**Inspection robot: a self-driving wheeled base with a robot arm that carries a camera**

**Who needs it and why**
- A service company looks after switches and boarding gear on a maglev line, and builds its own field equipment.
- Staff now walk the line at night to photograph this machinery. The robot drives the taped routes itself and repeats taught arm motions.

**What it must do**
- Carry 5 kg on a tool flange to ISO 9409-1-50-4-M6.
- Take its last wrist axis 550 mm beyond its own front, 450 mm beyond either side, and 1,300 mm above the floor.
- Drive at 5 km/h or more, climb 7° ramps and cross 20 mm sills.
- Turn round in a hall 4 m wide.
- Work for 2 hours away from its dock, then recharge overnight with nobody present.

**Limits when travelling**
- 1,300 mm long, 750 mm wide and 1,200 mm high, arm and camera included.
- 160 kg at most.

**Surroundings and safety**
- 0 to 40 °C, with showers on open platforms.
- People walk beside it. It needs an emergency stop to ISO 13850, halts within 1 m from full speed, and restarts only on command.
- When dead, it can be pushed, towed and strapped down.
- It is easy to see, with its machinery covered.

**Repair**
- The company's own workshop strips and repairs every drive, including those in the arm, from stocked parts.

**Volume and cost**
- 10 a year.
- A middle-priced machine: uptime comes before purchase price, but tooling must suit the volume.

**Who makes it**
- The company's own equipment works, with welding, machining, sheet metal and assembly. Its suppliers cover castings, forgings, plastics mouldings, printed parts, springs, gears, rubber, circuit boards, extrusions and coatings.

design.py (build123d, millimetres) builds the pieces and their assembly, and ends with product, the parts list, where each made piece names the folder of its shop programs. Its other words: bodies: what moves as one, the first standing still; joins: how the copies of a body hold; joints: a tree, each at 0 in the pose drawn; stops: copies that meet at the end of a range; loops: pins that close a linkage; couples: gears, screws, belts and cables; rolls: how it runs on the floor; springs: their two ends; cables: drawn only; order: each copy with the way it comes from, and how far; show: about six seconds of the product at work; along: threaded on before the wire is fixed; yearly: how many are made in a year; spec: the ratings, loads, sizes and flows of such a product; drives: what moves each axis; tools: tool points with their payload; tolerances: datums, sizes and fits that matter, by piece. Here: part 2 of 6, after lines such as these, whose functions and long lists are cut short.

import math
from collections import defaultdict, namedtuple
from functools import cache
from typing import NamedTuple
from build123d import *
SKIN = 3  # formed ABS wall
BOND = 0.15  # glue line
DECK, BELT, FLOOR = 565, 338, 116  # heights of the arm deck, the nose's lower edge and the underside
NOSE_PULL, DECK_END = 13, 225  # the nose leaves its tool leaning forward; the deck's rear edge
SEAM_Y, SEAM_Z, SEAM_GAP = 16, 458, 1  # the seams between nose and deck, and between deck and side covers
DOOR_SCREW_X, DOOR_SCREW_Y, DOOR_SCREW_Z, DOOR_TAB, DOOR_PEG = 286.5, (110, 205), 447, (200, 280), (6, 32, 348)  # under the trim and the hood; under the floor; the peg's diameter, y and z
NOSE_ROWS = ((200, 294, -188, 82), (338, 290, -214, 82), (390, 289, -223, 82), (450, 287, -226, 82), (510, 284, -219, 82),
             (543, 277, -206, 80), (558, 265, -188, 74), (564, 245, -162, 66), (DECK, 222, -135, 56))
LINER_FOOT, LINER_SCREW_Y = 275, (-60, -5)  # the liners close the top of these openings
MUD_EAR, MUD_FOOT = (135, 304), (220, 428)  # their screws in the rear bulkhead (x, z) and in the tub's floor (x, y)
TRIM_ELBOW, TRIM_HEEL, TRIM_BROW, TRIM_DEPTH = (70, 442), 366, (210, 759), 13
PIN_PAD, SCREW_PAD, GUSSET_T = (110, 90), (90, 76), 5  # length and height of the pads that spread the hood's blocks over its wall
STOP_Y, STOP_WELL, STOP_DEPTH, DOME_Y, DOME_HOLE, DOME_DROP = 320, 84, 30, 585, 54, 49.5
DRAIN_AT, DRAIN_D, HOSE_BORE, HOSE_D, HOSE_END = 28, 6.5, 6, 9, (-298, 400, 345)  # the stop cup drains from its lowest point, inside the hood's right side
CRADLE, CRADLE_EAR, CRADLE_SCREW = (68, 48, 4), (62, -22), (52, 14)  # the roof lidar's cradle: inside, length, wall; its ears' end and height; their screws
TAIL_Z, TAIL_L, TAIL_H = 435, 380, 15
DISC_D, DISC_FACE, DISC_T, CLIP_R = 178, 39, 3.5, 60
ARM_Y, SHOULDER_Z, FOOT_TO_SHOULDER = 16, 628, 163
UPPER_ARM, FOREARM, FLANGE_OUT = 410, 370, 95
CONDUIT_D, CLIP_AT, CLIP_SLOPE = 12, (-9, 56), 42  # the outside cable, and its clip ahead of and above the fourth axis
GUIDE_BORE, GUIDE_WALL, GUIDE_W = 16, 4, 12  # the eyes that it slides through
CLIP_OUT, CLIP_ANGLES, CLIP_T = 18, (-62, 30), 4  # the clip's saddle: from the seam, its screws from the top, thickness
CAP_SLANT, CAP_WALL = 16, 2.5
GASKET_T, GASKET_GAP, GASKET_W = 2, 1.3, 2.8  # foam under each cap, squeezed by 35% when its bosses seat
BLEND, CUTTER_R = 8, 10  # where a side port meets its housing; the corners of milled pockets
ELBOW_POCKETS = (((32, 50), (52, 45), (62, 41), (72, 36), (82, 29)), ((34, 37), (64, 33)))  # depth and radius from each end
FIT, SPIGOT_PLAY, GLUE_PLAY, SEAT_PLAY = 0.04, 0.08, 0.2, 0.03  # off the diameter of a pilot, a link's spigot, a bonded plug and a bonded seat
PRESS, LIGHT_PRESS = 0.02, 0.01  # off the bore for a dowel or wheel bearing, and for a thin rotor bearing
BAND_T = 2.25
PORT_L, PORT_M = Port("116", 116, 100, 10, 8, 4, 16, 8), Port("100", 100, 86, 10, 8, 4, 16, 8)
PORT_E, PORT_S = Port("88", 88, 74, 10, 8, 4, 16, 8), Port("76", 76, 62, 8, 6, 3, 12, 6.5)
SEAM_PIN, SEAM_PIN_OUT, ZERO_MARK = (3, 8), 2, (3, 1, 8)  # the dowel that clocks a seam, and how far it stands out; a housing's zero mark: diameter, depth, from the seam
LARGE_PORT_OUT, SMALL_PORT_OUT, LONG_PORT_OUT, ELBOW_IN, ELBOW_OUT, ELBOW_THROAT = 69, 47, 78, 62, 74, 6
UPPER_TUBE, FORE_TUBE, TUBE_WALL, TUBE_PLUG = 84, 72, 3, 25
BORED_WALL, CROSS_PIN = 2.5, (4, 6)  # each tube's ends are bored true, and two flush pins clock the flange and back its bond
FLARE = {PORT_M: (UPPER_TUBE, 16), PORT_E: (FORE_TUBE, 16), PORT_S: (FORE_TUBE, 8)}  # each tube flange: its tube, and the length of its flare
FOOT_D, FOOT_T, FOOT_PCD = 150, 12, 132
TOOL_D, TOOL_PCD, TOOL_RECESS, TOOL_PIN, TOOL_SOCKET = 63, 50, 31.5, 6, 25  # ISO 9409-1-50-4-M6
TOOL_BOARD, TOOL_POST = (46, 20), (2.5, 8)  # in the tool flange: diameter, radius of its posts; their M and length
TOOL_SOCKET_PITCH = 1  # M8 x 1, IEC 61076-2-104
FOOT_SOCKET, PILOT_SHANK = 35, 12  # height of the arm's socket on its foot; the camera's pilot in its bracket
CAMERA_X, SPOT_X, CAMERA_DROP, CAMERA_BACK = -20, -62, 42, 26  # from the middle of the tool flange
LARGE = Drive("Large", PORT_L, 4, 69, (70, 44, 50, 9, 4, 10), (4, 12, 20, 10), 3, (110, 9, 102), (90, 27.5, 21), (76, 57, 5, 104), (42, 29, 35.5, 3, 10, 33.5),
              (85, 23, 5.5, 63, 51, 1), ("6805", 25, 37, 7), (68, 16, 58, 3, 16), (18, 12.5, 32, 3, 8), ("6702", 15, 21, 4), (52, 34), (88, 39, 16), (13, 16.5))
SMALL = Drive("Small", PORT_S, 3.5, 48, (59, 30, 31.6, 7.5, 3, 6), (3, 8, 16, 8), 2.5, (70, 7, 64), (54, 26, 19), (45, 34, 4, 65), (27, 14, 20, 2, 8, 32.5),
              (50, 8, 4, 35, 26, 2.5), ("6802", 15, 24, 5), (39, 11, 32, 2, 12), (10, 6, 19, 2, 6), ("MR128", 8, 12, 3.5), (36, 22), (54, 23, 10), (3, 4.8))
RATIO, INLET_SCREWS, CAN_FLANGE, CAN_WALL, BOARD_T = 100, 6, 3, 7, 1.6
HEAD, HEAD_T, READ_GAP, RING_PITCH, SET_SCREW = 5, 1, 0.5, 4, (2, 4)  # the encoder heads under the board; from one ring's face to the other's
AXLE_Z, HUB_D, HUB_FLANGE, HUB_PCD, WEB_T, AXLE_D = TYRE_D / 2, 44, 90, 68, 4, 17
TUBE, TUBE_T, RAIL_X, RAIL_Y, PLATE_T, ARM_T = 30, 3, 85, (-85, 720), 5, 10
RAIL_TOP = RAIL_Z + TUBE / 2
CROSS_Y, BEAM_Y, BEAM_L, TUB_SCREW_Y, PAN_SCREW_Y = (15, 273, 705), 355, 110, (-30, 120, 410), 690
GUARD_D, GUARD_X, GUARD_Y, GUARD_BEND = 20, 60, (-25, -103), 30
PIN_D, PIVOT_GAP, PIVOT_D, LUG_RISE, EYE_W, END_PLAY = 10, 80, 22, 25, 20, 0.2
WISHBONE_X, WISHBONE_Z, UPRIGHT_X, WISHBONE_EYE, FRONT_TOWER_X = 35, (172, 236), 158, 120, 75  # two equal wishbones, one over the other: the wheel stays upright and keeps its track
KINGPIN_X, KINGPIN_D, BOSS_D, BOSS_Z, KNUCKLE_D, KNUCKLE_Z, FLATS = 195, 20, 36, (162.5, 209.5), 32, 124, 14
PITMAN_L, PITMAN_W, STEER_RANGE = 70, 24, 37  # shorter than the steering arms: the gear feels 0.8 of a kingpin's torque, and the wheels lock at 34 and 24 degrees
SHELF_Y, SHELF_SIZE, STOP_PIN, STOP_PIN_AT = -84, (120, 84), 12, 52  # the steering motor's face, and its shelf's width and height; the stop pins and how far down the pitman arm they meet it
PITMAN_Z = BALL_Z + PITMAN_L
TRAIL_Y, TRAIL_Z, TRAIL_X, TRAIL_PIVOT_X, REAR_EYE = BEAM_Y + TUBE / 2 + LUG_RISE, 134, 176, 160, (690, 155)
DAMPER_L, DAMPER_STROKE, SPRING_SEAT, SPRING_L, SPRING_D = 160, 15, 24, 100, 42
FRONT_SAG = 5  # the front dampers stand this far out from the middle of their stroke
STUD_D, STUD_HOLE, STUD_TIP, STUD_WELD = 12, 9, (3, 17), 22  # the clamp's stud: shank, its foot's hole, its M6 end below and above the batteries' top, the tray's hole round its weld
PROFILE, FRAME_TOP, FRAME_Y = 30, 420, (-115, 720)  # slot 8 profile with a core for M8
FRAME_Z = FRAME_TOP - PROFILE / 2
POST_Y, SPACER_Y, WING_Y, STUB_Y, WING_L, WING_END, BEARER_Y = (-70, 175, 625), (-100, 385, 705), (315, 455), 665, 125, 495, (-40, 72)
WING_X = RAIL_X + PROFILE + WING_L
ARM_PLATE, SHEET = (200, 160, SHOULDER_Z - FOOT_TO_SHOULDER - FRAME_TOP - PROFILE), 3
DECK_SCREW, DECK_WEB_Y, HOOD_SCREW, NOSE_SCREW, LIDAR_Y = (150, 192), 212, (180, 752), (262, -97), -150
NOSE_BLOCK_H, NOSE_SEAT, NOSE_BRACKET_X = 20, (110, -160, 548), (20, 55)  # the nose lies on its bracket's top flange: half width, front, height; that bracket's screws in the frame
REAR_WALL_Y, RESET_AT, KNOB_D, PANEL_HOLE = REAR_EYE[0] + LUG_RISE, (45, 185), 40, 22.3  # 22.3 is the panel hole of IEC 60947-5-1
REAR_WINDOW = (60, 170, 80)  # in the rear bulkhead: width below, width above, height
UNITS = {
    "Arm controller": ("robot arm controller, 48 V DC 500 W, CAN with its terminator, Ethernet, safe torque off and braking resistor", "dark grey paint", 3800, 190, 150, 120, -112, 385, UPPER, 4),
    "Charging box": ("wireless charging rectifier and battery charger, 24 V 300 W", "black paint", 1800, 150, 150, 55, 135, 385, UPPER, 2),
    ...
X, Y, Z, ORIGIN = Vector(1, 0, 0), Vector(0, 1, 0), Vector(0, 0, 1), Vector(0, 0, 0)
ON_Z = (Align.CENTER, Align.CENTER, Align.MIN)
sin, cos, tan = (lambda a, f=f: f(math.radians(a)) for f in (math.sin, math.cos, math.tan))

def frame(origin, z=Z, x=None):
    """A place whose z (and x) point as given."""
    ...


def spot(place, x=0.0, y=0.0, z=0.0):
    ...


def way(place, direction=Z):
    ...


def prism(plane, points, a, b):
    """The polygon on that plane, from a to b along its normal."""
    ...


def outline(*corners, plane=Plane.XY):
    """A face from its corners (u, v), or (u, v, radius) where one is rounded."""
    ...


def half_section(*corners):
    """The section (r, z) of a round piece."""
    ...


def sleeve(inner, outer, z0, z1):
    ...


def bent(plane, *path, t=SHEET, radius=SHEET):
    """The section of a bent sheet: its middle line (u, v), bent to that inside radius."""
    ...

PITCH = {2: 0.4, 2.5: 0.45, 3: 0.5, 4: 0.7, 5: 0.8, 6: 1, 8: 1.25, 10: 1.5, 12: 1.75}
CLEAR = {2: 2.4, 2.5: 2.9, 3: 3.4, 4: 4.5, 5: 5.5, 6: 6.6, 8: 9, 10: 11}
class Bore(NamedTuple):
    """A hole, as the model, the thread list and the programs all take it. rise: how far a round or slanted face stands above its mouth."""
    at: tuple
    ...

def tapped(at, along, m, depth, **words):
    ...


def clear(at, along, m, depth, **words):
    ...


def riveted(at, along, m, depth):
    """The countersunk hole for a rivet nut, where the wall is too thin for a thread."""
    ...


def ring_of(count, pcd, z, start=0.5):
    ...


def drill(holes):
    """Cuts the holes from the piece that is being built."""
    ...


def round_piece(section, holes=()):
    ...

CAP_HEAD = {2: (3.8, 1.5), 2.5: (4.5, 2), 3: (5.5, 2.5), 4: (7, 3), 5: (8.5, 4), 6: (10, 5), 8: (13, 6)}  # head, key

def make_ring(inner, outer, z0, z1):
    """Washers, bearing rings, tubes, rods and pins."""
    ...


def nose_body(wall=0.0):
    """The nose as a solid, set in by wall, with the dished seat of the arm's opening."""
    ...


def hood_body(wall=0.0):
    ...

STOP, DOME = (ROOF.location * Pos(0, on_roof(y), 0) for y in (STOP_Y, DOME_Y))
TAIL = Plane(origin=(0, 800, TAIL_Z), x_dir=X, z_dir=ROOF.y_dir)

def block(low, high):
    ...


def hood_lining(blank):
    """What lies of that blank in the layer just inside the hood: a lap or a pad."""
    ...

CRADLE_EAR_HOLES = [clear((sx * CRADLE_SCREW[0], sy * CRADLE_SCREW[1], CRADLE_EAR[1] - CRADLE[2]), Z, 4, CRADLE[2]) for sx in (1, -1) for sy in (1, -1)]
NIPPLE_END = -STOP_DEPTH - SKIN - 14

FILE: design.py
@cache
def make_drain_hose():
    (x, y, z), start = HOSE_END, STOP * Pos(0, DRAIN_AT, NIPPLE_END + 10)
    with BuildPart() as p:
        with BuildLine() as path:
            FilletPolyline(start.position, spot(start, z=-42), (-240, y, 610), (x, y, 440), (x, y, z), radius=28)
        with BuildSketch(Plane(start)):
            Circle(HOSE_D / 2)
            Circle(HOSE_BORE / 2, mode=Mode.SUBTRACT)
        sweep(path=path.line)
    return p.part


LIDAR_SCREWS = [(sx * 24, sy * 18) for sx in (1, -1) for sy in (1, -1)]
CRADLE_HOLES = [clear((x, y, -DOME_DROP - CRADLE[2]), Z, 3, CRADLE[2]) for x, y in LIDAR_SCREWS]


@cache
def make_lidar_cradle():
    """It comes down with the lidar once the screws in its ears are out."""
    (inside, length, wall), (end, ear), floor = CRADLE, CRADLE_EAR, -DOME_DROP
    half = [(inside / 2 + wall, floor - wall), (inside / 2 + wall, ear - wall), (end, ear - wall), (end, ear), (inside / 2, ear), (inside / 2, floor)]
    with BuildPart() as p:
        add(prism(Plane.XZ, half + [(-x, z) for x, z in reversed(half)], -length / 2, length / 2))
        drill(CRADLE_HOLES + CRADLE_EAR_HOLES)
    return p.part


def wall_block(skin, low, high, holes, left):
    """A block shaped to the inside of a cover and bonded there"""
    with BuildPart() as p:
        add(block(low, high))
        add(skin(SKIN + BOND), mode=Mode.INTERSECT)
        if holes:
            drill(holes)
        if not left:
            mirror(about=Plane.YZ, mode=Mode.REPLACE)
    return p.part


@cache
def nose_block(left):
    (x, y), (peg, *peg_at) = NOSE_SCREW, DOOR_PEG
    return wall_block(nose_body, (x - 12, y - 22, BELT), (320, peg_at[0] + 12, BELT + NOSE_BLOCK_H),
                      [clear((x, y, BELT), Z, 6, NOSE_BLOCK_H), *(Bore((x, v, BELT), Z, 3.4, 16) for v in LINER_SCREW_Y), Bore((NOSE_ROWS[1][1], *peg_at), -X, peg + 0.6, 20)], left)


@cache
def make_nose_pad():
    half, front, z = NOSE_SEAT
    return wall_block(nose_body, (-half, front - 10, z), (half, front + 32, DECK), [], True)


@cache
def seam_strip(left):
    """Bonded in the deck behind both seams: the nose's edge lies on it, and the side cover is screwed to it"""
    inner, low = DOOR_SCREW_X - 12, SEAM_Z - 22
    with BuildPart() as p:
        add(prism(Plane.XZ, [(180, DECK), (180, DECK - 11), (245, DECK - 13), (266, DECK - 30), (inner, DECK - 70), (inner, low), (300, low), (300, DECK)], -SEAM_Y - 14, 12 - SEAM_Y))
        add(block((inner, SEAM_Y, low), (300, DECK_END - 5, SEAM_Z + 20)))
        add(nose_body(SKIN + BOND), mode=Mode.INTERSECT)
        drill([Bore((DOOR_SCREW_X, y, DOOR_SCREW_Z), -X, 3.4, 13, through=True) for y in DOOR_SCREW_Y])
        if not left:
            mirror(about=Plane.YZ, mode=Mode.REPLACE)
    return p.part


@cache
def make_hose_clip():
    x, y, z = HOSE_END
    return wall_block(hood_body, (-x - 7.5, y - 12, z + 20), (330, y + 12, z + 32), [Bore((-x, y, z + 20), Z, HOSE_D + 0.3, 12, through=True)], False)


@cache
def pin_block(left):
    """Gussets tie it to its pad. It is bonded with the hood on the robot, so that the frame's dowel places it"""
    (length, height), inner, wall, y = PIN_PAD, WING_X - 11, 305, WING_END + 13
    with BuildPart() as p:
        add(block((inner, WING_END, FRAME_Z - 12), (330, WING_END + 26, FRAME_Z + 12)))
        add(prism(Plane.XZ.offset(-y), [(inner + 4, FRAME_Z - 10), (wall, FRAME_Z - height / 2 + 3), (wall, FRAME_Z + height / 2 - 3), (inner + 4, FRAME_Z + 10)], -GUSSET_T / 2, GUSSET_T / 2))
        add(prism(Plane.XY.offset(FRAME_Z), [(inner + 36, y - 11), (wall, y - length / 2 + 3), (wall, y + length / 2 - 3), (inner + 22, y + 11)], -GUSSET_T / 2, GUSSET_T / 2))
        add(hood_body(SKIN + 1), mode=Mode.INTERSECT)
        add(hood_lining(block((inner, y - length / 2, FRAME_Z - height / 2), (330, y + length / 2, FRAME_Z + height / 2))))
        drill([Bore((WING_X, WING_END, FRAME_Z), Y, 8.3, 26, sink=11, through=True)])
        if not left:
            mirror(about=Plane.YZ, mode=Mode.REPLACE)
    return p.part


@cache
def screw_block(left):
    """Its pad ends under the tail lamp"""
    (x, y), z, (length, height), top = HOOD_SCREW, FRAME_TOP - PROFILE, SCREW_PAD, TAIL_Z - TAIL_H
    with BuildPart() as p:
        add(block((x - 20, y - 10, z), (x + 20, 820, z + 26)))
        add(hood_body(SKIN + 1), mode=Mode.INTERSECT)
        add(hood_lining(block((x - length / 2, y, top - height), (x + length / 2, 820, top))))
        drill([Bore((x, y, z), Z, 6, 14)])  # for a heat-set insert
        if not left:
            mirror(about=Plane.YZ, mode=Mode.REPLACE)
    return p.part


def make_left_nose_block(): return nose_block(True)
def make_right_nose_block(): return nose_block(False)
def make_left_seam_strip(): return seam_strip(True)
def make_right_seam_strip(): return seam_strip(False)
def make_left_pin_block(): return pin_block(True)
def make_right_pin_block(): return pin_block(False)
def make_left_screw_block(): return screw_block(True)
def make_right_screw_block(): return screw_block(False)


@cache
def make_tail_lamp():
    with BuildPart() as p:
        with BuildSketch(TAIL):
            SlotOverall(TAIL_L - 2 * BOND, TAIL_H)
        extrude(amount=60, both=True)
        add(hood_body(-4), mode=Mode.INTERSECT)
        add(hood_body(TRIM_DEPTH), mode=Mode.SUBTRACT)
    return p.part


@cache
def disc_clip():
    """It tapers both ways from a broad root."""
    root = DISC_FACE - DISC_T
    with BuildPart() as p:
        extrude(outline((CLIP_R + 3, root), (CLIP_R, root - 4), (CLIP_R, -0.1), (CLIP_R + 0.9, -0.1), (CLIP_R - 0.5, -5), (CLIP_R - 5, -5), (CLIP_R - 6, root - 4), (CLIP_R - 9, root),
                        plane=Plane.XZ), amount=15, both=True)
        half = [(6, -5), (6, WEB_T + 1), (10, root)]
        add(prism(Plane.YZ, half + [(-y, z) for y, z in reversed(half)], 0, DISC_D), mode=Mode.INTERSECT)
    return p.part


@cache
def make_wheel_disc():
    """z is out along the axle from the middle of the tyre; three clips reach through the rim's web."""
    r = DISC_D / 2
    with BuildPart() as p:
        revolve(half_section((0, DISC_FACE), (r, DISC_FACE - 1.5, 5), (r, 30), (r - 3, 30), (r - 3, DISC_FACE - DISC_T - 1.5, 2), (0, DISC_FACE - DISC_T)))
        with PolarLocations(0, 3):
            add(disc_clip())
    return p.part


# ======================================================================== Arm
class Stack(NamedTuple):
    """Where the parts of a joint lie along its axis."""
    face: float  # the reducer's output
    seat: float  # its flange
    ledge: float  # the housing's, under the can's flange
    inlet: float  # its input end
    stack: float  # front of stator and rotor
    wall: float  # inside of the can's rear wall
    rear: float  # its outside
    back: float  # the brake's rear face
    shaft: float  # the rotor shaft's end
    track: float  # face of the motor's encoder ring
    end: float  # face of the output's ring, and the cable tube's end
    board: float  # underside of the drive board


@cache
def levels(j):
    face = j.seam - j.output[2] + 2
    seat = face - j.body[2]
    inlet = seat - j.inlet[5]
    stack = inlet - j.motor[5]
    wall = stack - j.motor[1] - j.motor[2] - 2
    rear = wall - max(CAN_WALL, j.bearing[3] + 1)
    back = rear - j.brake[1]
    track = back - RING_PITCH - READ_GAP
    end = track - RING_PITCH
    return Stack(face, seat, seat - CAN_FLANGE, inlet, stack, wall, rear, back, track + READ_GAP, track, end, end - READ_GAP - HEAD_T)


def radial(port, r, z):
    return [(Vector(p), Vector(-p[0], -p[1], 0).normalized()) for p in ring_of(port.count, 2 * r, z)]


def port_holes(port, place=Location()):
    """Countersunk holes round a port whose face is z = 0 of that place."""
    wall = (port.d - 2 - port.spigot) / 2
    return [clear(spot(place, *p), way(place, a), port.screw, wall, sink=2.24 * port.screw + 0.6, rise=1.1) for p, a in radial(port, port.d / 2 - 1, -port.band / 2)]


def spigot_holes(port, z):
    """For the seam's screws, and on +x for its dowel."""
    return ([tapped(p, a, port.screw, port.rim, through=True, rise=0.4) for p, a in radial(port, port.spigot / 2, z)]
            + [Bore((port.spigot / 2, 0, z), -X, SEAM_PIN[0] - PRESS, port.rim, ream=True, through=True, rise=0.4)])


slot_depth = lambda port: (port.band + SEAM_PIN[0] + 1) / 2


def cut_pin_slot(port, place):
    """Takes the spigot's dowel. With the band rolled back, it lines up with the next housing's mark at that joint's zero."""
    with Locations(place * Pos(port.spigot / 2 - 1, 0, 0)):
        Box((port.d - port.spigot) / 2 + 0.5, SEAM_PIN[0] + FIT, slot_depth(port), align=(Align.MIN, Align.CENTER, Align.MAX), mode=Mode.SUBTRACT)


def machine_port(port, place, depth):
    """Cuts the band's step, the mouth, the dowel's slot and the screw holes of a port."""
    r, mouth = port.d / 2, port.spigot / 2
    with Locations(place):
        add(make_ring(port.d - 2, port.d + 2 * BLEND + 4, -port.band, 0), mode=Mode.SUBTRACT)
        add(round_piece(half_section((0, -depth), (mouth, -depth), (mouth, -0.5), (mouth + 0.5, 0), (0, 0))), mode=Mode.SUBTRACT)
    cut_pin_slot(port, place)
    drill(port_holes(port, place))


Housing = namedtuple("Housing", "name drive port out")
TURRET, LINK = Housing("Turret housing", LARGE, PORT_L, LARGE_PORT_OUT), Housing("Link housing", LARGE, PORT_M, LARGE_PORT_OUT)
WRIST, LONG_WRIST = Housing("Wrist housing", SMALL, PORT_S, SMALL_PORT_OUT), Housing("Long wrist housing", SMALL, PORT_S, LONG_PORT_OUT)
port_place = lambda h: frame((h.out, 0, 0), X, Z)
cap_plane = lambda j: Plane(origin=(0, 0, -j.cap[1]), x_dir=Y, z_dir=(sin(CAP_SLANT), 0, cos(CAP_SLANT)))
ledge_bore = lambda j: j.body[0] + 4.6


def cap_seats(j):
    """The spot faces that the cap's screws go into."""
    return [(x, y, 1.5 - j.cap[1] - x * tan(CAP_SLANT)) for x, y, _ in ring_of(j.cap[4], 2 * j.cap[2], 0)]


def housing_holes(j):
    return ([tapped(p, -Z, j.screw[0], 2 * (j.screw[0] + PITCH[j.screw[0]])) for p in ring_of(j.screw[1], j.flange[2], levels(j).ledge)]
            + [tapped((x, y, z - 3), Z, j.minor, 10, counter=(2 * j.minor + 1, 3)) for x, y, z in cap_seats(j)])


branch_radius = lambda h: h.port.d / 2 - 0.5 * (h.port == h.drive.port)
ledge_foot = lambda j: levels(j).ledge - 2.5 * j.screw[0]
rib_foot = lambda j: levels(j).seat - j.body[1] - 5


def side_holes(h):
    """The zero mark opposite the port, and on the long neck two threads for the cable clip."""
    (d, depth, behind), r = ZERO_MARK, branch_radius(h)
    clip = [tapped((h.out - CLIP_OUT, r * sin(a), -r * cos(a)), Vector(0, -sin(a), cos(a)), 3, r - h.port.spigot / 2, through=True, rise=0.1) for a in CLIP_ANGLES]
    return [Bore((-h.drive.port.d / 2, 0, h.drive.seam - behind), X, d, depth)] + clip * (h == LONG_WRIST)


@cache
def housing_outside(h):
    j = h.drive
    with BuildPart() as p:
        with Locations((0, 0, -j.cap[0] - 10)):
            Cylinder(j.port.d / 2, j.cap[0] + 9.5 + j.seam, align=ON_Z, rotation=(0, 0, 180))
        with Locations(frame(ORIGIN, X, Z)):
            Cylinder(branch_radius(h), h.out, align=ON_Z, rotation=(0, 0, 180))
        fillet([e for e in p.edges() if e.geom_type not in (GeomType.LINE, GeomType.CIRCLE)], BLEND)
    return p.part


def motor_room(j):
    """The bore behind the ledge, with a rib for each of the cap's screws."""
    with BuildSketch() as s:
        Circle(j.port.d / 2 - j.wall)
        with Locations(*(p[:2] for p in cap_seats(j))):
            Circle(j.cap[3] / 2 + 0.3, mode=Mode.SUBTRACT)
        fillet([v for v in s.vertices() if abs(v.Y) > 0.1 and math.hypot(v.X, v.Y) > j.port.d / 2 - j.wall - 0.01], CUTTER_R + 0.5)
    return s.sketch.face()


def port_window(h):
    """The cables' way from the side port into the housing, under the ledge; in y and z."""
    with BuildSketch() as s:
        Circle(h.port.spigot / 2 - 2)
        with Locations((0, ledge_foot(h.drive) - 1)):
            Rectangle(200, 100, align=(Align.CENTER, Align.MIN), mode=Mode.SUBTRACT)
        fillet(s.vertices().group_by(Axis.Y)[-1], CUTTER_R + 0.5)
    return s.sketch.face()


window_floor = lambda h: math.floor(math.sqrt((h.drive.port.d / 2 - h.drive.wall) ** 2 - (h.port.spigot / 2 - 2) ** 2)) - 1


@cache
def housing(h):
    j, s = h.drive, levels(h.drive)
    r, seat, ledge, end = j.port.d / 2, j.flange[0] / 2, ledge_bore(j) / 2, j.seam - 0.5
    with BuildPart() as p:
        add(housing_outside(h))
        split(bisect_by=cap_plane(j))
        revolve(half_section((0, rib_foot(j)), (ledge, rib_foot(j)), (ledge, s.ledge), (seat, s.ledge), (seat, end - 0.5), (seat + 0.5, end), (0, end)), mode=Mode.SUBTRACT)
        extrude(Plane.XY.offset(ledge_foot(j)) * motor_room(j), amount=120, dir=-Z, mode=Mode.SUBTRACT)
        extrude(Plane.YZ.offset(window_floor(h)) * port_window(h), amount=h.out, dir=X, mode=Mode.SUBTRACT)
        machine_port(h.port, port_place(h), h.out - r - 1)
        drill(housing_holes(j) + side_holes(h))
    return p.part


def make_turret_housing(): return housing(TURRET)
def make_link_housing(): return housing(LINK)
def make_wrist_housing(): return housing(WRIST)
def make_long_wrist_housing(): return housing(LONG_WRIST)


ELBOW_PORTS = ((PORT_L, frame((0, 0, ELBOW_IN), Z, X)), (PORT_E, frame((ELBOW_OUT, 0, 0), X, Z)))


@cache
def elbow_bend():
    """The forearm's reducing bend."""
    big, small = PORT_L.d / 2, PORT_E.d / 2
    pivot = Vector(big + ELBOW_THROAT, 0, small + ELBOW_THROAT)
    rings = []
    for t in (k / 6 for k in range(7)):
        r, out = big + (small - big) * t * t * (3 - 2 * t), Vector(cos(90 * t), 0, sin(90 * t))
        rings.append(Wire.make_circle(r, Plane(pivot - out * (r + ELBOW_THROAT), out, Y.cross(out))))
    return Solid.make_loft(rings)


@cache
def elbow_outside():
    with BuildPart() as p:
        add(elbow_bend())
        for (port, place), other, out in zip(ELBOW_PORTS, (PORT_E, PORT_L), (ELBOW_IN, ELBOW_OUT)):
            with Locations(place):
                add(make_ring(0, port.d, other.d / 2 + ELBOW_THROAT - out, 0))
    return p.part


@cache
def make_elbow():
    """The pockets from each end keep to the inside of the bend."""
    with BuildPart() as p:
        add(elbow_outside())
        for (port, place), pockets in zip(ELBOW_PORTS, ELBOW_POCKETS):
            machine_port(port, place, pockets[0][0])
            for depth, r in pockets[1:]:
                with Locations(place * Pos(port.spigot / 2 - r - 0.5, 0, -depth)):
                    Cylinder(r, depth, align=ON_Z, mode=Mode.SUBTRACT)
    return p.part


def cap_holes(j):
    return [clear((x, y, -j.cap[0]), Z, j.minor, z + j.cap[0], counter=(CAP_HEAD[j.minor][0] + 0.8, z + j.cap[0] - 6)) for x, y, z in cap_seats(j)]


@cache
def cap(j):
    r, end, edge = j.port.d / 2, -j.cap[0], j.cap[5]
    skin = round_piece(half_section((0, end), (r - 12, end), (r, end + 2.5, edge), (r, 0), (0, 0)))
    with BuildPart() as p:
        add(skin)
        revolve(half_section((0, end + CAP_WALL), (r - 12, end + CAP_WALL), (r - CAP_WALL, end + CAP_WALL + 2, edge - 2), (r - CAP_WALL, 1), (0, 1)), mode=Mode.SUBTRACT)
        with Locations(*((x, y, end + CAP_WALL - 0.5) for x, y, _ in cap_seats(j))):
            Cylinder(j.cap[3] / 2 + 0.2, j.cap[0], align=ON_Z)
        add(skin, mode=Mode.INTERSECT)
        split(bisect_by=cap_plane(j).offset(-GASKET_GAP), keep=Keep.BOTTOM)
        for x, y, z in cap_seats(j):
            with Locations((x, y, z - 5)):
                Cylinder(j.minor + 0.3, 5, align=ON_Z)
        drill(cap_holes(j))
    return p.part


def make_large_cap(): return cap(LARGE)
def make_small_cap(): return cap(SMALL)


@cache
def cap_gasket(j):
    """Drawn as cut, with its sticky side on z = 0; the cap sinks into it."""
    r = j.port.d / 2 - 0.3
    with BuildPart() as p:
        with BuildSketch():
            Ellipse(r, r / cos(CAP_SLANT))
            Ellipse(r - GASKET_W, (r - GASKET_W) / cos(CAP_SLANT), mode=Mode.SUBTRACT)
        extrude(amount=-GASKET_T)
    return p.part


def make_large_cap_gasket(): return cap_gasket(LARGE)
def make_small_cap_gasket(): return cap_gasket(SMALL)


def flange_holes(j):
    return [clear(p, -Z, j.screw[0], j.flange[1]) for p in ring_of(j.screw[1], j.flange[2], levels(j).seat + j.flange[1])]


def output_holes(j):
    return [tapped(p, -Z, j.screw[0], 1.5 * j.screw[0]) for p in ring_of(j.screw[1], j.output[1], levels(j).face)]


def inlet_holes(j):
    return [tapped(p, Z, j.inlet[3], 4.5) for p in ring_of(INLET_SCREWS, j.inlet[2], levels(j).inlet)]


@cache
def reducer_case(j):
    """Circular spline, flexspline and the outer ring of the crossed roller bearing."""
    s, (od, t, _), r = levels(j), j.flange, j.body[0] / 2 - FIT / 2
    low, bore, output = s.seat - j.body[1], j.inlet[0] / 2 + 0.1, j.output[0] / 2 + 0.05
    return round_piece(half_section((bore, low), (r - 0.5, low), (r, low + 0.5), (r, s.seat), (od / 2 - FIT / 2, s.seat), (od / 2 - FIT / 2, s.seat + t), (r, s.seat + t), (r, s.face - 6),
                                    (output, s.face - 6), (output, s.face - 10), (output + 2, s.face - 12), (output, s.face - 14), (output, s.seat + 2), (bore + 3, s.seat + 2),
                                    (bore + 3, s.seat - 14), (bore, s.seat - 14)), flange_holes(j))


@cache
def reducer_output(j):
    """The crossed roller bearing's inner ring."""
    s, r, bore = levels(j), j.output[0] / 2 - FIT / 2, j.inlet[1] / 2 + 2.1
    return round_piece(half_section((bore, s.seat + 2.1), (r, s.seat + 2.1), (r, s.face - 13.9), (r + 1.9, s.face - 12), (r, s.face - 10.1), (r, s.face), (bore, s.face)), output_holes(j))


@cache
def reducer_input(j):
    """The wave generator on its hollow shaft."""
    s, r, bore = levels(j), j.inlet[0] / 2 - FIT / 2, j.inlet[1] / 2
    return round_piece(half_section((bore, s.inlet), (r, s.inlet), (r, s.seat - 13.9), (r + 3, s.seat - 13.9), (r + 3, s.seat + 1.9), (bore + 2, s.seat + 1.9), (bore + 2, s.face - 2), (bore, s.face - 2)), inlet_holes(j))


def can_holes(j):
    s = levels(j)
    return ([clear(p, -Z, j.screw[0], CAN_FLANGE) for p in ring_of(j.screw[1], j.flange[2], s.seat)]
            + [tapped(p, Z, j.brake[3], s.wall - s.rear, through=True) for p in ring_of(3, j.brake[2], s.rear, 0)]
            + [tapped(p, Z, j.minor, 4.5) for p in ring_of(3, 2 * j.board[1], s.rear)]
            + [Bore((*lead_spot(j), s.rear), Z, 2 * j.minor - 1.5, s.wall - s.rear, through=True)])


def lead_spot(j):
    """Where the motor's leads pass the can's rear wall."""
    r = j.motor[0] / 2 - 0.9 - j.minor
    return r * cos(90), r * sin(90)


def can_section(j):
    s, (od, stack, *_), (_, _, race, width) = levels(j), j.motor, j.bearing
    pilot, out, low = j.body[0] / 2, od / 2 + 2.25, s.seat - j.body[1] - 0.5
    return [(pilot + 0.5, s.seat), (j.flange[0] / 2 - 0.2, s.seat), (j.flange[0] / 2 - 0.2, s.ledge), (pilot + 2, s.ledge), (pilot + 2, low), (out, low - 3), (out, s.rear),
            (race / 2 - 1.2, s.rear), (race / 2 - 1.2, s.wall - width), ((race - LIGHT_PRESS) / 2, s.wall - width), ((race - LIGHT_PRESS) / 2, s.wall - 0.4), (race / 2 + 0.4, s.wall), (od / 2 - 1.2, s.wall),
            (od / 2 - 1.2, s.stack - stack), (od / 2 + 0.025, s.stack - stack), (od / 2 + 0.025, low - 0.5), (od / 2 + 0.525, low), (pilot, low), (pilot, s.seat - 0.5)]


@cache
def motor_can(j):
    with BuildPart() as p:
        revolve(half_section(*can_section(j)))
        drill(can_holes(j))
    return p.part


def make_large_motor_can(): return motor_can(LARGE)
def make_small_motor_can(): return motor_can(SMALL)


@cache
def stator(j):
    z, (od, stack, winding, gap, *_) = levels(j).stack, j.motor
    r, inner = od / 2, gap / 2
    return round_piece(half_section((inner, z), (inner + 0.5, z), (inner + 0.5, z + winding, 1.5), (r - 2, z + winding, 1.5), (r - 2, z), (r, z), (r, z - stack), (r - 2, z - stack),
                                    (r - 2, z - stack - winding, 1.5), (inner + 0.5, z - stack - winding, 1.5), (inner + 0.5, z - stack), (inner, z - stack)))


def rotor(j):
    z, (_, stack, _, gap, bore, _) = levels(j).stack, j.motor
    return make_ring(bore, gap - 1.2, z - stack, z)


def shaft_holes(j):
    """Counterbores from the rear, clearance holes from the front."""
    s, (_, _, pcd, m, length, _) = levels(j), j.inlet
    back, grip = s.stack - j.motor[1] - 1, length - m - 1
    return ([Bore(p, Z, 0, 0, counter=(CAP_HEAD[m][0] + 0.4, s.inlet - grip - back)) for p in ring_of(INLET_SCREWS, pcd, back)]
            + [clear(p, -Z, m, grip) for p in ring_of(INLET_SCREWS, pcd, s.inlet)])


def shaft_section(j):
    s, socket, seat, journal, bore = levels(j), j.inlet[0] / 2, (j.motor[4] - SEAT_PLAY) / 2, (j.bearing[1] - SEAT_PLAY) / 2, j.tube[0] / 2 + 0.5
    collar, back, race, ledge = max(seat, socket) + 2, s.stack - j.motor[1] - 1, (j.guide[2] - LIGHT_PRESS) / 2, s.shaft + j.guide[3]
    return [(socket + 0.4, s.inlet + 3), (collar, s.inlet + 3), (collar, s.stack), (seat, s.stack), (seat, back + 0.5), (seat - 0.5, back), (journal, back),
            (journal, s.shaft + 0.4), (journal - 0.4, s.shaft), (race + 0.3, s.shaft), (race, s.shaft + 0.3), (race, ledge), (bore, ledge), (bore, s.inlet), (socket, s.inlet), (socket, s.inlet + 2.6)]


FLAT = 0.6  # on the rotor shaft, for the brake's hub and the encoder ring's set screw


@cache
def rotor_shaft(j):
    s = levels(j)
    with BuildPart() as p:
        revolve(half_section(*shaft_section(j)))
        with Locations((j.bearing[1] / 2 - FLAT, 0, s.rear - 1)):
            Box(5, 20, 30, align=(Align.MIN, Align.CENTER, Align.MAX), mode=Mode.SUBTRACT)
        drill(shaft_holes(j))
    return p.part


def make_large_rotor_shaft(): return rotor_shaft(LARGE)
def make_small_rotor_shaft(): return rotor_shaft(SMALL)


def brake_holes(j):
    _, length, pcd, m, screw = j.brake
    return [clear(p, Z, m, length, counter=(CAP_HEAD[m][0] + 0.4, length - screw + m + 2)) for p in ring_of(3, pcd, levels(j).rear - length, 0)]


@cache
def brake_body(j):
    z, (d, length, pcd, m, _), bore = levels(j).rear, j.brake, j.bearing[1] / 2 + 3
    disc = pcd / 2 - m - 0.5
    return round_piece(half_section((bore, z), (d / 2, z), (d / 2, z - length), (bore, z - length), (bore, z - 4.6), (disc, z - 4.6), (disc, z - 1.9), (bore, z - 1.9)), brake_holes(j))


@cache
def brake_disc(j):
    z, (_, length, pcd, m, _), bore = levels(j).rear, j.brake, j.bearing[1] / 2 + FIT / 2
    with BuildPart() as p:
        revolve(half_section((bore, z - 1.2), (bore + 2, z - 1.2), (bore + 2, z - 2), (pcd / 2 - m - 1, z - 2), (pcd / 2 - m - 1, z - 4.5), (bore + 2, z - 4.5), (bore + 2, z - 9), (bore, z - 9)))
        with Locations((bore - FLAT, 0, z - 1.2)):
            Box(FLAT + 0.3, 2 * math.sqrt(2 * bore * FLAT), 7.8, align=(Align.MIN, Align.CENTER, Align.MAX))
    return p.part


def ring_screw(j, motor):
    """The set screw's hole in an encoder ring, and the point that its tip bears on."""
    s, (m, length) = levels(j), SET_SCREW
    rim, bore, tip, z, a = ((j.rings[0] / 2, j.bearing[1] / 2, j.bearing[1] / 2 - FLAT, (s.back + s.shaft - READ_GAP) / 2, 0) if motor else
                            (j.rings[1] / 2, j.guide[1] / 2, (j.guide[1] - SEAT_PLAY) / 2, (s.track + s.end - READ_GAP) / 2, 120))
    out = Vector(cos(a), sin(a), 0)
    return tapped(tuple(out * rim + Z * z), -out, m, rim - bore, counter=(CLEAR[m], rim - tip - length - 0.5), through=True, rise=0.3), out * tip + Z * z


@cache
def motor_ring(j):
    """Its lip stops on the shaft's end."""
    s, r, bore, lip = levels(j), j.rings[0] / 2, (j.bearing[1] + FIT) / 2, j.guide[2] / 2 + 0.3
    return round_piece(half_section((bore, s.back - READ_GAP), (r, s.back - READ_GAP), (r, s.track), (lip, s.track), (lip, s.shaft), (bore, s.shaft)), ring_screw(j, True)[:1])


@cache
def output_ring(j):
    """Its boss stops on the inner ring of the tube's bearing, so that the rotor shaft sets both read gaps."""
    s, r, bore = levels(j), j.rings[1] / 2, j.guide[1] / 2
    return round_piece(half_section((bore, s.shaft), (bore + 0.6, s.shaft), (bore + 0.6, s.track - READ_GAP), (r, s.track - READ_GAP), (r, s.end), (bore, s.end)), ring_screw(j, False)[:1])


head_radius = lambda ring: ring / 2 - HEAD / 2 - 0.4


@cache
def encoder_head(height):
    with BuildPart() as p:
        Box(HEAD, HEAD, height, align=(Align.CENTER, Align.CENTER, Align.MAX))
    return p.part


def lip_seal(j):
    z, inner, outer = j.seam - 1.5, j.output[3] / 2, j.flange[0] / 2
    return round_piece(half_section((outer, z), (outer, z - 4), (outer - 1, z - 4), (outer - 1, z - 1.2), (inner + 0.6, z - 3), (inner, z - 3), (inner, z - 2.2), (inner + 0.8, z)))


def output_flange_holes(j):
    return ([clear(p, -Z, j.screw[0], j.output[2]) for p in ring_of(j.screw[1], j.output[1], j.seam + 2)] + spigot_holes(j.port, j.seam + j.port.band / 2)
            + [tapped(p, -Z, j.tube[3], j.output[2], through=True) for p in ring_of(3, j.tube[2], j.seam + 2)])


def output_flange_section(j):
    s, port, pilot, collar = levels(j), j.port, j.output[0] / 2, j.output[3] / 2
    r, top, bore = port.spigot / 2 - SPIGOT_PLAY / 2, j.seam + port.band - 0.5, j.tube[0] / 2 + FIT / 2
    return [(pilot + 0.5, s.face - 4), (collar - 0.5, s.face - 4), (collar, s.face - 3.5), (collar, j.seam), (r, j.seam), (r, top - 0.5), (r - 0.5, top), (port.spigot / 2 - port.rim, top),
            (port.spigot / 2 - port.rim, j.seam + 2), (bore + 0.4, j.seam + 2), (bore, j.seam + 1.6), (bore, s.face), (pilot, s.face), (pilot, s.face - 3.5)]


@cache
def output_flange(j):
    with BuildPart() as p:
        revolve(half_section(*output_flange_section(j)))
        drill(output_flange_holes(j))
    return p.part


def make_large_output_flange(): return output_flange(LARGE)
def make_small_output_flange(): return output_flange(SMALL)


def cable_tube_holes(j):
    *_, pcd, m, _ = j.tube
    return [clear(p, -Z, m, m + 0.5) for p in ring_of(3, pcd, j.seam + 2.5 + m)]


def cable_tube_section(j):
    s, (d, bore, pcd, m, _), journal = levels(j), j.tube, (j.guide[1] - SEAT_PLAY) / 2
    shoulder, seat, top, collar = s.shaft + j.guide[3] + 0.3, j.seam + 2, j.seam + 2.5 + m, pcd / 2 + m + 0.5
    return [(bore / 2 + 0.3, s.end), (journal - 0.3, s.end), (journal, s.end + 0.3), (journal, shoulder), (journal + 0.5, shoulder), (d / 2, shoulder + 2), (d / 2, seat),
            (collar, seat), (collar, top), (bore / 2 + 0.8, top), (bore / 2, top - 0.8), (bore / 2, s.end + 0.3)]


@cache
def cable_tube(j):
    """Screwed to the output flange and borne in the rotor shaft's end, it keeps the wires off the rotor and carries the output's encoder ring."""
    with BuildPart() as p:
        revolve(half_section(*cable_tube_section(j)))
        drill(cable_tube_holes(j))
    return p.part


def make_large_cable_tube(): return cable_tube(LARGE)
def make_small_cable_tube(): return cable_tube(SMALL)


post_length = lambda j: levels(j).rear - levels(j).board


@cache
def standoff(m, length):
    with BuildPart() as p:
        with BuildSketch():
            RegularPolygon(m - 0.25, 6, major_radius=False, rotation=30)
        extrude(amount=length)
        revolve(sleeve(0, m, -4, 0))
        drill([tapped((0, 0, length), -Z, m, 5.5)])
    return p.part


def board_holes(j):
    return [Bore(p, -Z, j.minor + 0.2, BOARD_T, through=True) for p in ring_of(3, 2 * j.board[1], BOARD_T)]


@cache
def drive_board(j):
    """Its plugs look toward the cap."""
    return round_piece(sleeve(j.board[2], j.board[0], 0, BOARD_T), board_holes(j))


def make_large_drive_board(): return drive_board(LARGE)
def make_small_drive_board(): return drive_board(SMALL)


def band(port):
    """It is smaller than its seat, and stretched on."""
    return make_ring(port.d + 1 - 2 * BAND_T, port.d + 1, -port.band, 0)


def make_band_116(): return band(PORT_L)
def make_band_100(): return band(PORT_M)
def make_band_88(): return band(PORT_E)
def make_band_76(): return band(PORT_S)

def tube_flange_section(port):
    """z = 0 is the port's face, and the tube lies toward +z."""
    (tube, flare), r, bore = FLARE[port], port.spigot / 2 - SPIGOT_PLAY / 2, port.spigot / 2 - port.rim
    plug, low = tube / 2 - BORED_WALL - GLUE_PLAY / 2, 0.5 - port.band
    throat = [(plug - 3.5, flare + TUBE_PLUG), (plug - 3.5, flare), (bore, 2)] if plug - bore > 5 else [(bore, flare + TUBE_PLUG)]
    return [(bore, low), (r - 0.5, low), (r, low + 0.5), (r, 0), (port.d / 2, 0), (port.d / 2, flare / 4), ((port.d + 2 * tube) / 6, flare * 0.6), (tube / 2, flare), (plug, flare),
            (plug, flare + TUBE_PLUG - 0.8), (plug - 0.8, flare + TUBE_PLUG), *throat]


def cross_holes(r, z, d, wall):
    return [Bore((s * r, 0, z), X * -s, d, wall, ream=True, through=True, rise=0.1) for s in (1, -1)]


def tube_flange_holes(port):
    tube, flare = FLARE[port]
    return spigot_holes(port, -port.band / 2) + cross_holes(tube / 2 - BORED_WALL, flare + TUBE_PLUG / 2, CROSS_PIN[0] - PRESS, 4.6)


@cache
def tube_flange(port):
    with BuildPart() as p:
        revolve(half_section(*tube_flange_section(port)))
        drill(tube_flange_holes(port))
    return p.part


def make_upper_tube_flange(): return tube_flange(PORT_M)
def make_elbow_tube_flange(): return tube_flange(PORT_E)
def make_wrist_tube_flange(): return tube_flange(PORT_S)


UPPER_TUBE_L = UPPER_ARM - 2 * (LARGE_PORT_OUT + FLARE[PORT_M][1])
FORE_TUBE_L = FOREARM - ELBOW_OUT - SMALL_PORT_OUT - FLARE[PORT_E][1] - FLARE[PORT_S][1]


def link_section(d, length):
    r, seat, bore = d / 2, d / 2 - BORED_WALL, d / 2 - TUBE_WALL
    half = [(bore, TUBE_PLUG + 1.5), (seat, TUBE_PLUG + 1), (seat, 0.5), (seat + 0.5, 0), (r, 0)]
    return half + [(x, length - z) for x, z in reversed(half)]


def link_holes(d, length):
    return [h for z in (TUBE_PLUG / 2, length - TUBE_PLUG / 2) for h in cross_holes(d / 2, z, CROSS_PIN[0] + PRESS, TUBE_WALL)]


def make_upper_arm_tube(): return round_piece(half_section(*link_section(UPPER_TUBE, UPPER_TUBE_L)), link_holes(UPPER_TUBE, UPPER_TUBE_L))
def make_forearm_tube(): return round_piece(half_section(*link_section(FORE_TUBE, FORE_TUBE_L)), link_holes(FORE_TUBE, FORE_TUBE_L))


FOOT_H = FOOT_TO_SHOULDER - LARGE.seam
FOOT_SECTION = [(PORT_L.spigot / 2, 0), (FOOT_D / 2, 0), (FOOT_D / 2, FOOT_T), (PORT_L.d / 2, FOOT_T), (PORT_L.d / 2, FOOT_H - PORT_L.band), (PORT_L.d / 2 - 1, FOOT_H - PORT_L.band),
                (PORT_L.d / 2 - 1, FOOT_H), (PORT_L.spigot / 2 + 0.5, FOOT_H), (PORT_L.spigot / 2, FOOT_H - 0.5)]
FOOT_BOLTS = [clear(p, Z, 8, FOOT_T) for p in ring_of(4, FOOT_PCD, 0)]
FOOT_PORT, FOOT_SOCKET_HOLE = Pos(0, 0, FOOT_H), Bore((0, PORT_L.d / 2, FOOT_SOCKET), -Y, 16, 8, 1.5, through=True, rise=0.8)  # M16 x 1.5
FOOT_HOLES = FOOT_BOLTS + [Bore(p, Z, 8.02, FOOT_T, ream=True, through=True) for p in ring_of(2, FOOT_PCD, 0, 0)] + port_holes(PORT_L, FOOT_PORT) + [FOOT_SOCKET_HOLE]


@cache
def make_arm_foot():
    with BuildPart() as p:
        revolve(half_section(*FOOT_SECTION))
        cut_pin_slot(PORT_L, FOOT_PORT)
        drill(FOOT_HOLES)
    return p.part


@cache
def make_arm_socket():
    return round_piece(half_section((0, -9), (8, -9), (8, 0), (10, 0), (10, 4), (6, 4), (6, 15), (4.5, 15), (4.5, 6), (0, 6)))


TOOL_L = FLANGE_OUT - SMALL.seam
TOOL_FLOOR = TOOL_L - 14
TOOL_SECTION = [(PORT_S.spigot / 2 + 0.5, 0), (PORT_S.d / 2 - 1, 0), (PORT_S.d / 2 - 1, TOOL_L - 9), (PORT_S.d / 2 - 4, TOOL_L - 6), (TOOL_D / 2, TOOL_L - 6), (TOOL_D / 2, TOOL_L - 0.5),
                (TOOL_D / 2 - 0.5, TOOL_L), (TOOL_RECESS / 2 + 0.5, TOOL_L), (TOOL_RECESS / 2, TOOL_L - 0.5), (TOOL_RECESS / 2, TOOL_L - 6.5), (0, TOOL_L - 6.5), (0, TOOL_FLOOR),
                (PORT_S.spigot / 2 - 1, TOOL_FLOOR), (PORT_S.spigot / 2 - 1, PORT_S.band), (PORT_S.spigot / 2, PORT_S.band), (PORT_S.spigot / 2, 0.5)]
TOOL_PORT = frame(ORIGIN, -Z, X)
TOOL_POST_HOLES = [tapped(p, Z, TOOL_POST[0], 5) for p in ring_of(2, 2 * TOOL_BOARD[1], TOOL_FLOOR)]
TOOL_HOLES = ([tapped(p, -Z, 6, 9) for p in ring_of(4, TOOL_PCD, TOOL_L)] + [Bore((TOOL_PCD / 2, 0, TOOL_L), -Z, TOOL_PIN + PRESS, 6, ream=True)]
              + TOOL_POST_HOLES + port_holes(PORT_S, TOOL_PORT) + [Bore((PORT_S.d / 2 - 1, 0, TOOL_SOCKET), -X, 8, 7, TOOL_SOCKET_PITCH, through=True, rise=0.5)])
TOOL_BOARD_HOLES = [Bore(p, -Z, TOOL_POST[0] + 0.2, BOARD_T, through=True) for p in ring_of(2, 2 * TOOL_BOARD[1], BOARD_T)]


@cache
def make_tool_flange():
    with BuildPart() as p:
        revolve(half_section(*TOOL_SECTION))
        cut_pin_slot(PORT_S, TOOL_PORT)
        drill(TOOL_HOLES)
    return p.part


@cache
def make_tool_board():
    """Makes the tool's 24 V from the bus, and ends the CAN line."""
    return round_piece(sleeve(0, TOOL_BOARD[0], 0, BOARD_T), TOOL_BOARD_HOLES)


@cache
def make_tool_socket():
    return round_piece(half_section((0, -7), (4, -7), (4, 0), (5.5, 0), (5.5, 2), (4, 2), (4, 6), (2.8, 6), (2.8, 1), (0, 1)))


# The camera's bracket has the middle of the tool flange as its origin, and the robot's axes
CAMERA_SCREWS = [clear((x, -CAMERA_BACK - y, -CAMERA_DROP - SHEET), Z, 3, SHEET) for x in (CAMERA_X, SPOT_X) for y in (10, 30)]
CAMERA_BRACKET_SCREWS = [clear((x, -SHEET, z), Y, 6, SHEET) for x, z, _ in ring_of(4, TOOL_PCD, 0)]
CAMERA_BRACKET_FITS = [Bore((0, -SHEET, z), Y, d, SHEET, ream=True, through=True) for z, d in ((0, PILOT_SHANK), (TOOL_PCD / 2, TOOL_PIN - PRESS))]
PILOT_R, SHANK_R = (TOOL_RECESS - SEAT_PLAY) / 2, PILOT_SHANK / 2 + PRESS
PILOT_SECTION = [(0, -SHEET), (SHANK_R - 0.4, -SHEET), (SHANK_R, 0.4 - SHEET), (SHANK_R, 0), (PILOT_R, 0), (PILOT_R, 4.5), (PILOT_R - 0.5, 5), (0, 5)]


def make_camera_pilot(): return round_piece(half_section(*PILOT_SECTION))


@cache
def make_camera_bracket():
    left, right = TOOL_D / 2, SPOT_X - 18
    with BuildPart() as p:
        extrude(bent(Plane.YZ.offset(right), (-SHEET / 2, left), (-SHEET / 2, -CAMERA_DROP - SHEET / 2), (-CAMERA_BACK - 40, -CAMERA_DROP - SHEET / 2)), amount=left - right)
        with BuildSketch(Plane.XZ):
            Circle(left)
            Polygon((left, 0), (-left, 0), (-left, -18), (right, -18), (right, -60), (left, -60), align=None)
        extrude(amount=100, mode=Mode.INTERSECT)
        drill(CAMERA_SCREWS + CAMERA_BRACKET_SCREWS + CAMERA_BRACKET_FITS)
    return p.part


CAMERA_HOLES = [tapped((0, -y, 0), Z, 3, 4) for y in (10, 30)]
GLAND_HOLE, GLAND_H = Bore((0, -16, 34), -Z, 20, 7, 1.5), 16  # M20 x 1.5, in the lamp's top


@cache
def make_camera():
    with BuildPart() as p:
        Box(29, 42, 29, align=(Align.CENTER, Align.MAX, Align.MIN))
        fillet(p.edges().filter_by(Axis.Y), 2)
        with Locations(frame((0, -42, 14.5), -Y)):
            Cylinder(12.7, 4, align=(Align.CENTER, Align.CENTER, Align.MAX), mode=Mode.SUBTRACT)  # C-mount
        drill(CAMERA_HOLES)
    return p.part


@cache
def make_camera_lens():
    return round_piece(half_section((0, -3.8), (12.7, -3.8), (12.7, 0), (14, 0), (14, 12), (16, 12), (16, 22), (14.5, 22), (14.5, 30), (16, 30), (16, 42), (15, 42), (15, 50),
                                    (18, 54), (18, 68), (15.5, 68), (14, 63), (0, 65)))


@cache
def make_inspection_lamp():
    with BuildPart() as p:
        Box(30, 42, 34, align=(Align.CENTER, Align.MAX, Align.MIN))
        fillet(p.edges().filter_by(Axis.Y), 3)
        with Locations(frame((0, -42, 19), -Y)):
            add(round_piece(half_section((0, 0), (14, 0), (14, 14), (21, 26), (21, 46), (18, 46), (17, 42), (0, 42))))
        drill([*CAMERA_HOLES, GLAND_HOLE])
    return p.part


@cache
def make_conduit_gland():
    """Grips the conduit's end, and lets it swivel."""
    r = CONDUIT_D / 2 + 0.1
    return round_piece(half_section((4, -6), (10, -6), (10, 0), (12, 0), (12, 3), (10.5, 3), (10.5, GLAND_H, 3), (r, GLAND_H), (r, 4), (4, 4)))


@cache
def guide_bore():
    """The way through an eye, along z, with both mouths rounded."""
    r, w = GUIDE_BORE / 2, GUIDE_W / 2
    return round_piece(half_section((0, -w - 1), (r + 3, -w - 1), (r, 3 - w, 4), (r, w - 3, 4), (r + 3, w + 1), (0, w + 1)))


CLIP_R_OUT = branch_radius(LONG_WRIST) + CLIP_T
CLIP_HOLES = [clear((0, (CLIP_R_OUT - 0.5) * sin(a), (CLIP_R_OUT - 0.5) * cos(a)), Vector(0, -sin(a), -cos(a)), 3, CLIP_T, counter=(6.5, 0.01), rise=1) for a in CLIP_ANGLES]


@cache
def make_cable_clip():
    """The fourth axis is x. The conduit slides through the closed eye; the saddle is screwed to the wrist's neck."""
    eye, (first, last) = Plane((0, *CLIP_AT), X, (0, cos(CLIP_SLOPE), sin(CLIP_SLOPE))), CLIP_ANGLES
    with BuildPart() as p:
        Cylinder(CLIP_R_OUT, 14, rotation=(0, 90, 0))
        add(prism(Plane.YZ, [(0, 0), *((80 * sin(a), 80 * cos(a)) for a in (first - 9, 0, last + 9))], -7, 7), mode=Mode.INTERSECT)
        with BuildSketch(eye):
            Circle(GUIDE_BORE / 2 + GUIDE_WALL)
        extrude(amount=GUIDE_W / 2, both=True)
        add(prism(Plane.YZ, [(-5, 52), (2, 52), (12, 36), (-9, 36), (-7, 44)], -7, 7))
        add(eye.location * guide_bore(), mode=Mode.SUBTRACT)
        Cylinder(branch_radius(LONG_WRIST), 40, rotation=(0, 90, 0), mode=Mode.SUBTRACT)
        drill(CLIP_HOLES)
    return p.part


# ======================================================================== Carrier
def box_tube(length, holes=()):
    """Square steel tube along y from its middle line's start."""
    with BuildPart() as p:
        with BuildSketch(Plane.XZ):
            RectangleRounded(TUBE, TUBE, TUBE_T)
            Rectangle(TUBE - 2 * TUBE_T, TUBE - 2 * TUBE_T, mode=Mode.SUBTRACT)
        extrude(amount=-length)
        if holes:
            drill(holes)
    return p.part


RAIL_L, CROSS_L = RAIL_Y[1] - RAIL_Y[0], 2 * RAIL_X - TUBE
RAIL_NUTS = [riveted((0, y - RAIL_Y[0], -TUBE / 2), Z, 6, TUBE_T) for y in (*TUB_SCREW_Y, PAN_SCREW_Y)]
RAIL_HOLES = (RAIL_NUTS + [clear((0, y - RAIL_Y[0], TUBE / 2), -Z, 8, TUBE_T) for y in POST_Y]
              + [Bore((0, y - RAIL_Y[0], -TUBE / 2), Z, 15, TUBE_T, through=True) for y in POST_Y])  # lets the posts' screws in
STUD_SEAT = [Bore((0, CROSS_L / 2, TUBE / 2), -Z, STUD_HOLE, TUBE_T, sink=STUD_HOLE + 1, through=True)]
SENSOR_NUTS = [riveted((-TUBE / 2, CROSS_L / 2 + s * 45, 0), X, 4, TUBE_T) for s in (1, -1)]
CROSS_HOLES = STUD_SEAT + SENSOR_NUTS  # all three are alike; the holes that stay free vent them
BEAM_HOLES = [Bore((0, BEAM_L / 2, -TUBE / 2), Z, 5, TUBE_T, through=True)]  # drain


@cache
def make_side_rail(): return box_tube(RAIL_L, RAIL_HOLES)
@cache
def make_cross_tube(): return box_tube(CROSS_L, CROSS_HOLES)
@cache
def make_pivot_beam(): return box_tube(BEAM_L, BEAM_HOLES)


@cache
def make_guard_tube():
    with BuildPart() as p:
        with BuildLine() as path:
            FilletPolyline((GUARD_X, GUARD_Y[0]), (GUARD_X, GUARD_Y[1]), (-GUARD_X, GUARD_Y[1]), (-GUARD_X, GUARD_Y[0]), radius=GUARD_BEND)
        with BuildSketch(Plane((GUARD_X, GUARD_Y[0], 0), X, -Y)):
            Circle(GUARD_D / 2)
            Circle(GUARD_D / 2 - 2, mode=Mode.SUBTRACT)
        sweep(path=path.line)
    return p.part


PIN_HOLE = PIN_D + 0.25
FRONT_EYE = (WISHBONE_EYE, WISHBONE_Z[0] + ARM_T / 2 + LUG_RISE)
FRONT_TOWER = (FRONT_TOWER_X, FRONT_EYE[1] + math.sqrt((DAMPER_L + FRONT_SAG) ** 2 - (WISHBONE_EYE - FRONT_TOWER_X) ** 2))
REAR_TOWER = (REAR_EYE[0], REAR_EYE[1] + DAMPER_L)
STOP_PIN_OFF = (PITMAN_W + STOP_PIN) / 2
STEER_STOP = (STOP_PIN_AT * sin(STEER_RANGE) + STOP_PIN_OFF * cos(STEER_RANGE), PITMAN_Z - STOP_PIN_AT * cos(STEER_RANGE) + STOP_PIN_OFF * sin(STEER_RANGE))
STEER_SCREWS, WELD_PLAY = [(32 * cos(a), 32 * sin(a), 0) for a in (60, 120, 240, 300)], 0.3


@cache
def make_front_bulkhead():
    """Both stand on the rails; the pitman shaft's boss and the stop pins are welded in the rear one."""
    edge, top = RAIL_X + TUBE / 2, FRONT_TOWER[1] + 16
    pairs = [((WISHBONE_X, z), PIN_HOLE) for z in WISHBONE_Z] + [(FRONT_TOWER, PIN_HOLE), (STEER_STOP, STOP_PIN + WELD_PLAY)]
    with BuildPart() as p:
        with BuildSketch():
            add(outline((edge, RAIL_TOP), (edge, top, 12), (-edge, top, 12), (-edge, RAIL_TOP)))
            with Locations((0, top - 49)):
                RectangleRounded(100, 62, 12, mode=Mode.SUBTRACT)
            with Locations((0, PITMAN_Z)):
                Circle((BOSS_D + WELD_PLAY) / 2, mode=Mode.SUBTRACT)
                with Locations(*STEER_SCREWS):
                    Circle(6, mode=Mode.SUBTRACT)  # lets a driver through to the steering motor's screws
                with GridLocations(2 * edge - 46, 0, 2, 1):
                    SlotOverall(160, 22, rotation=90, mode=Mode.SUBTRACT)
            for (x, z), d in pairs:
                with Locations((x, z), (-x, z)):
                    Circle(d / 2, mode=Mode.SUBTRACT)
        extrude(amount=PLATE_T)
    return p.part


def bulkhead_threads():
    """For the breaker and the mudguards; the rear face is z = 0."""
    x, z = UNITS["Main breaker"][6:8]
    return ([tapped((x + v, z + u, PLATE_T), -Z, 4, PLATE_T, through=True) for u, v in unit_feet("Main breaker")]
            + [tapped((s * MUD_EAR[0], MUD_EAR[1], PLATE_T), -Z, 5, PLATE_T, through=True) for s in (1, -1)])


@cache
def make_rear_bulkhead():
    """The breaker's handle and the reset button look through it to the rear. Its window narrows downward, and leaves a broad leg under each damper's wing."""
    edge, wing, top = RAIL_X + TUBE / 2, TRAIL_X + 14, REAR_TOWER[1] + 24
    below, above, high = REAR_WINDOW
    lintel = top - 35
    half = [(edge, RAIL_TOP), (edge, top - 110, 20), (wing, top - 50, 10), (wing, top, 8)]
    with BuildPart() as p:
        with BuildSketch():
            add(outline(*half, *((-x, *rest) for x, *rest in reversed(half))))
            add(outline((below / 2, lintel - high, 15), (above / 2, lintel, 15), (-above / 2, lintel, 15), (-below / 2, lintel - high, 15)), mode=Mode.SUBTRACT)
            for at, d in ((UNITS["Main breaker"][6:8], KNOB_D + 1), (RESET_AT, PANEL_HOLE)):
                with Locations(at):
                    Circle(d / 2, mode=Mode.SUBTRACT)
        extrude(amount=PLATE_T)
        drill(bulkhead_threads())
    return p.part


@cache
def make_lug():
    """The pin is the origin, and the welded edge lies toward -y."""
    with BuildPart() as p:
        with BuildSketch():
            Circle(12)
            Polygon((-12, 0), (-12, -LUG_RISE), (12, -LUG_RISE), (12, 0), align=None)
            Circle(PIN_HOLE / 2, mode=Mode.SUBTRACT)
        extrude(amount=PLATE_T)
    return p.part
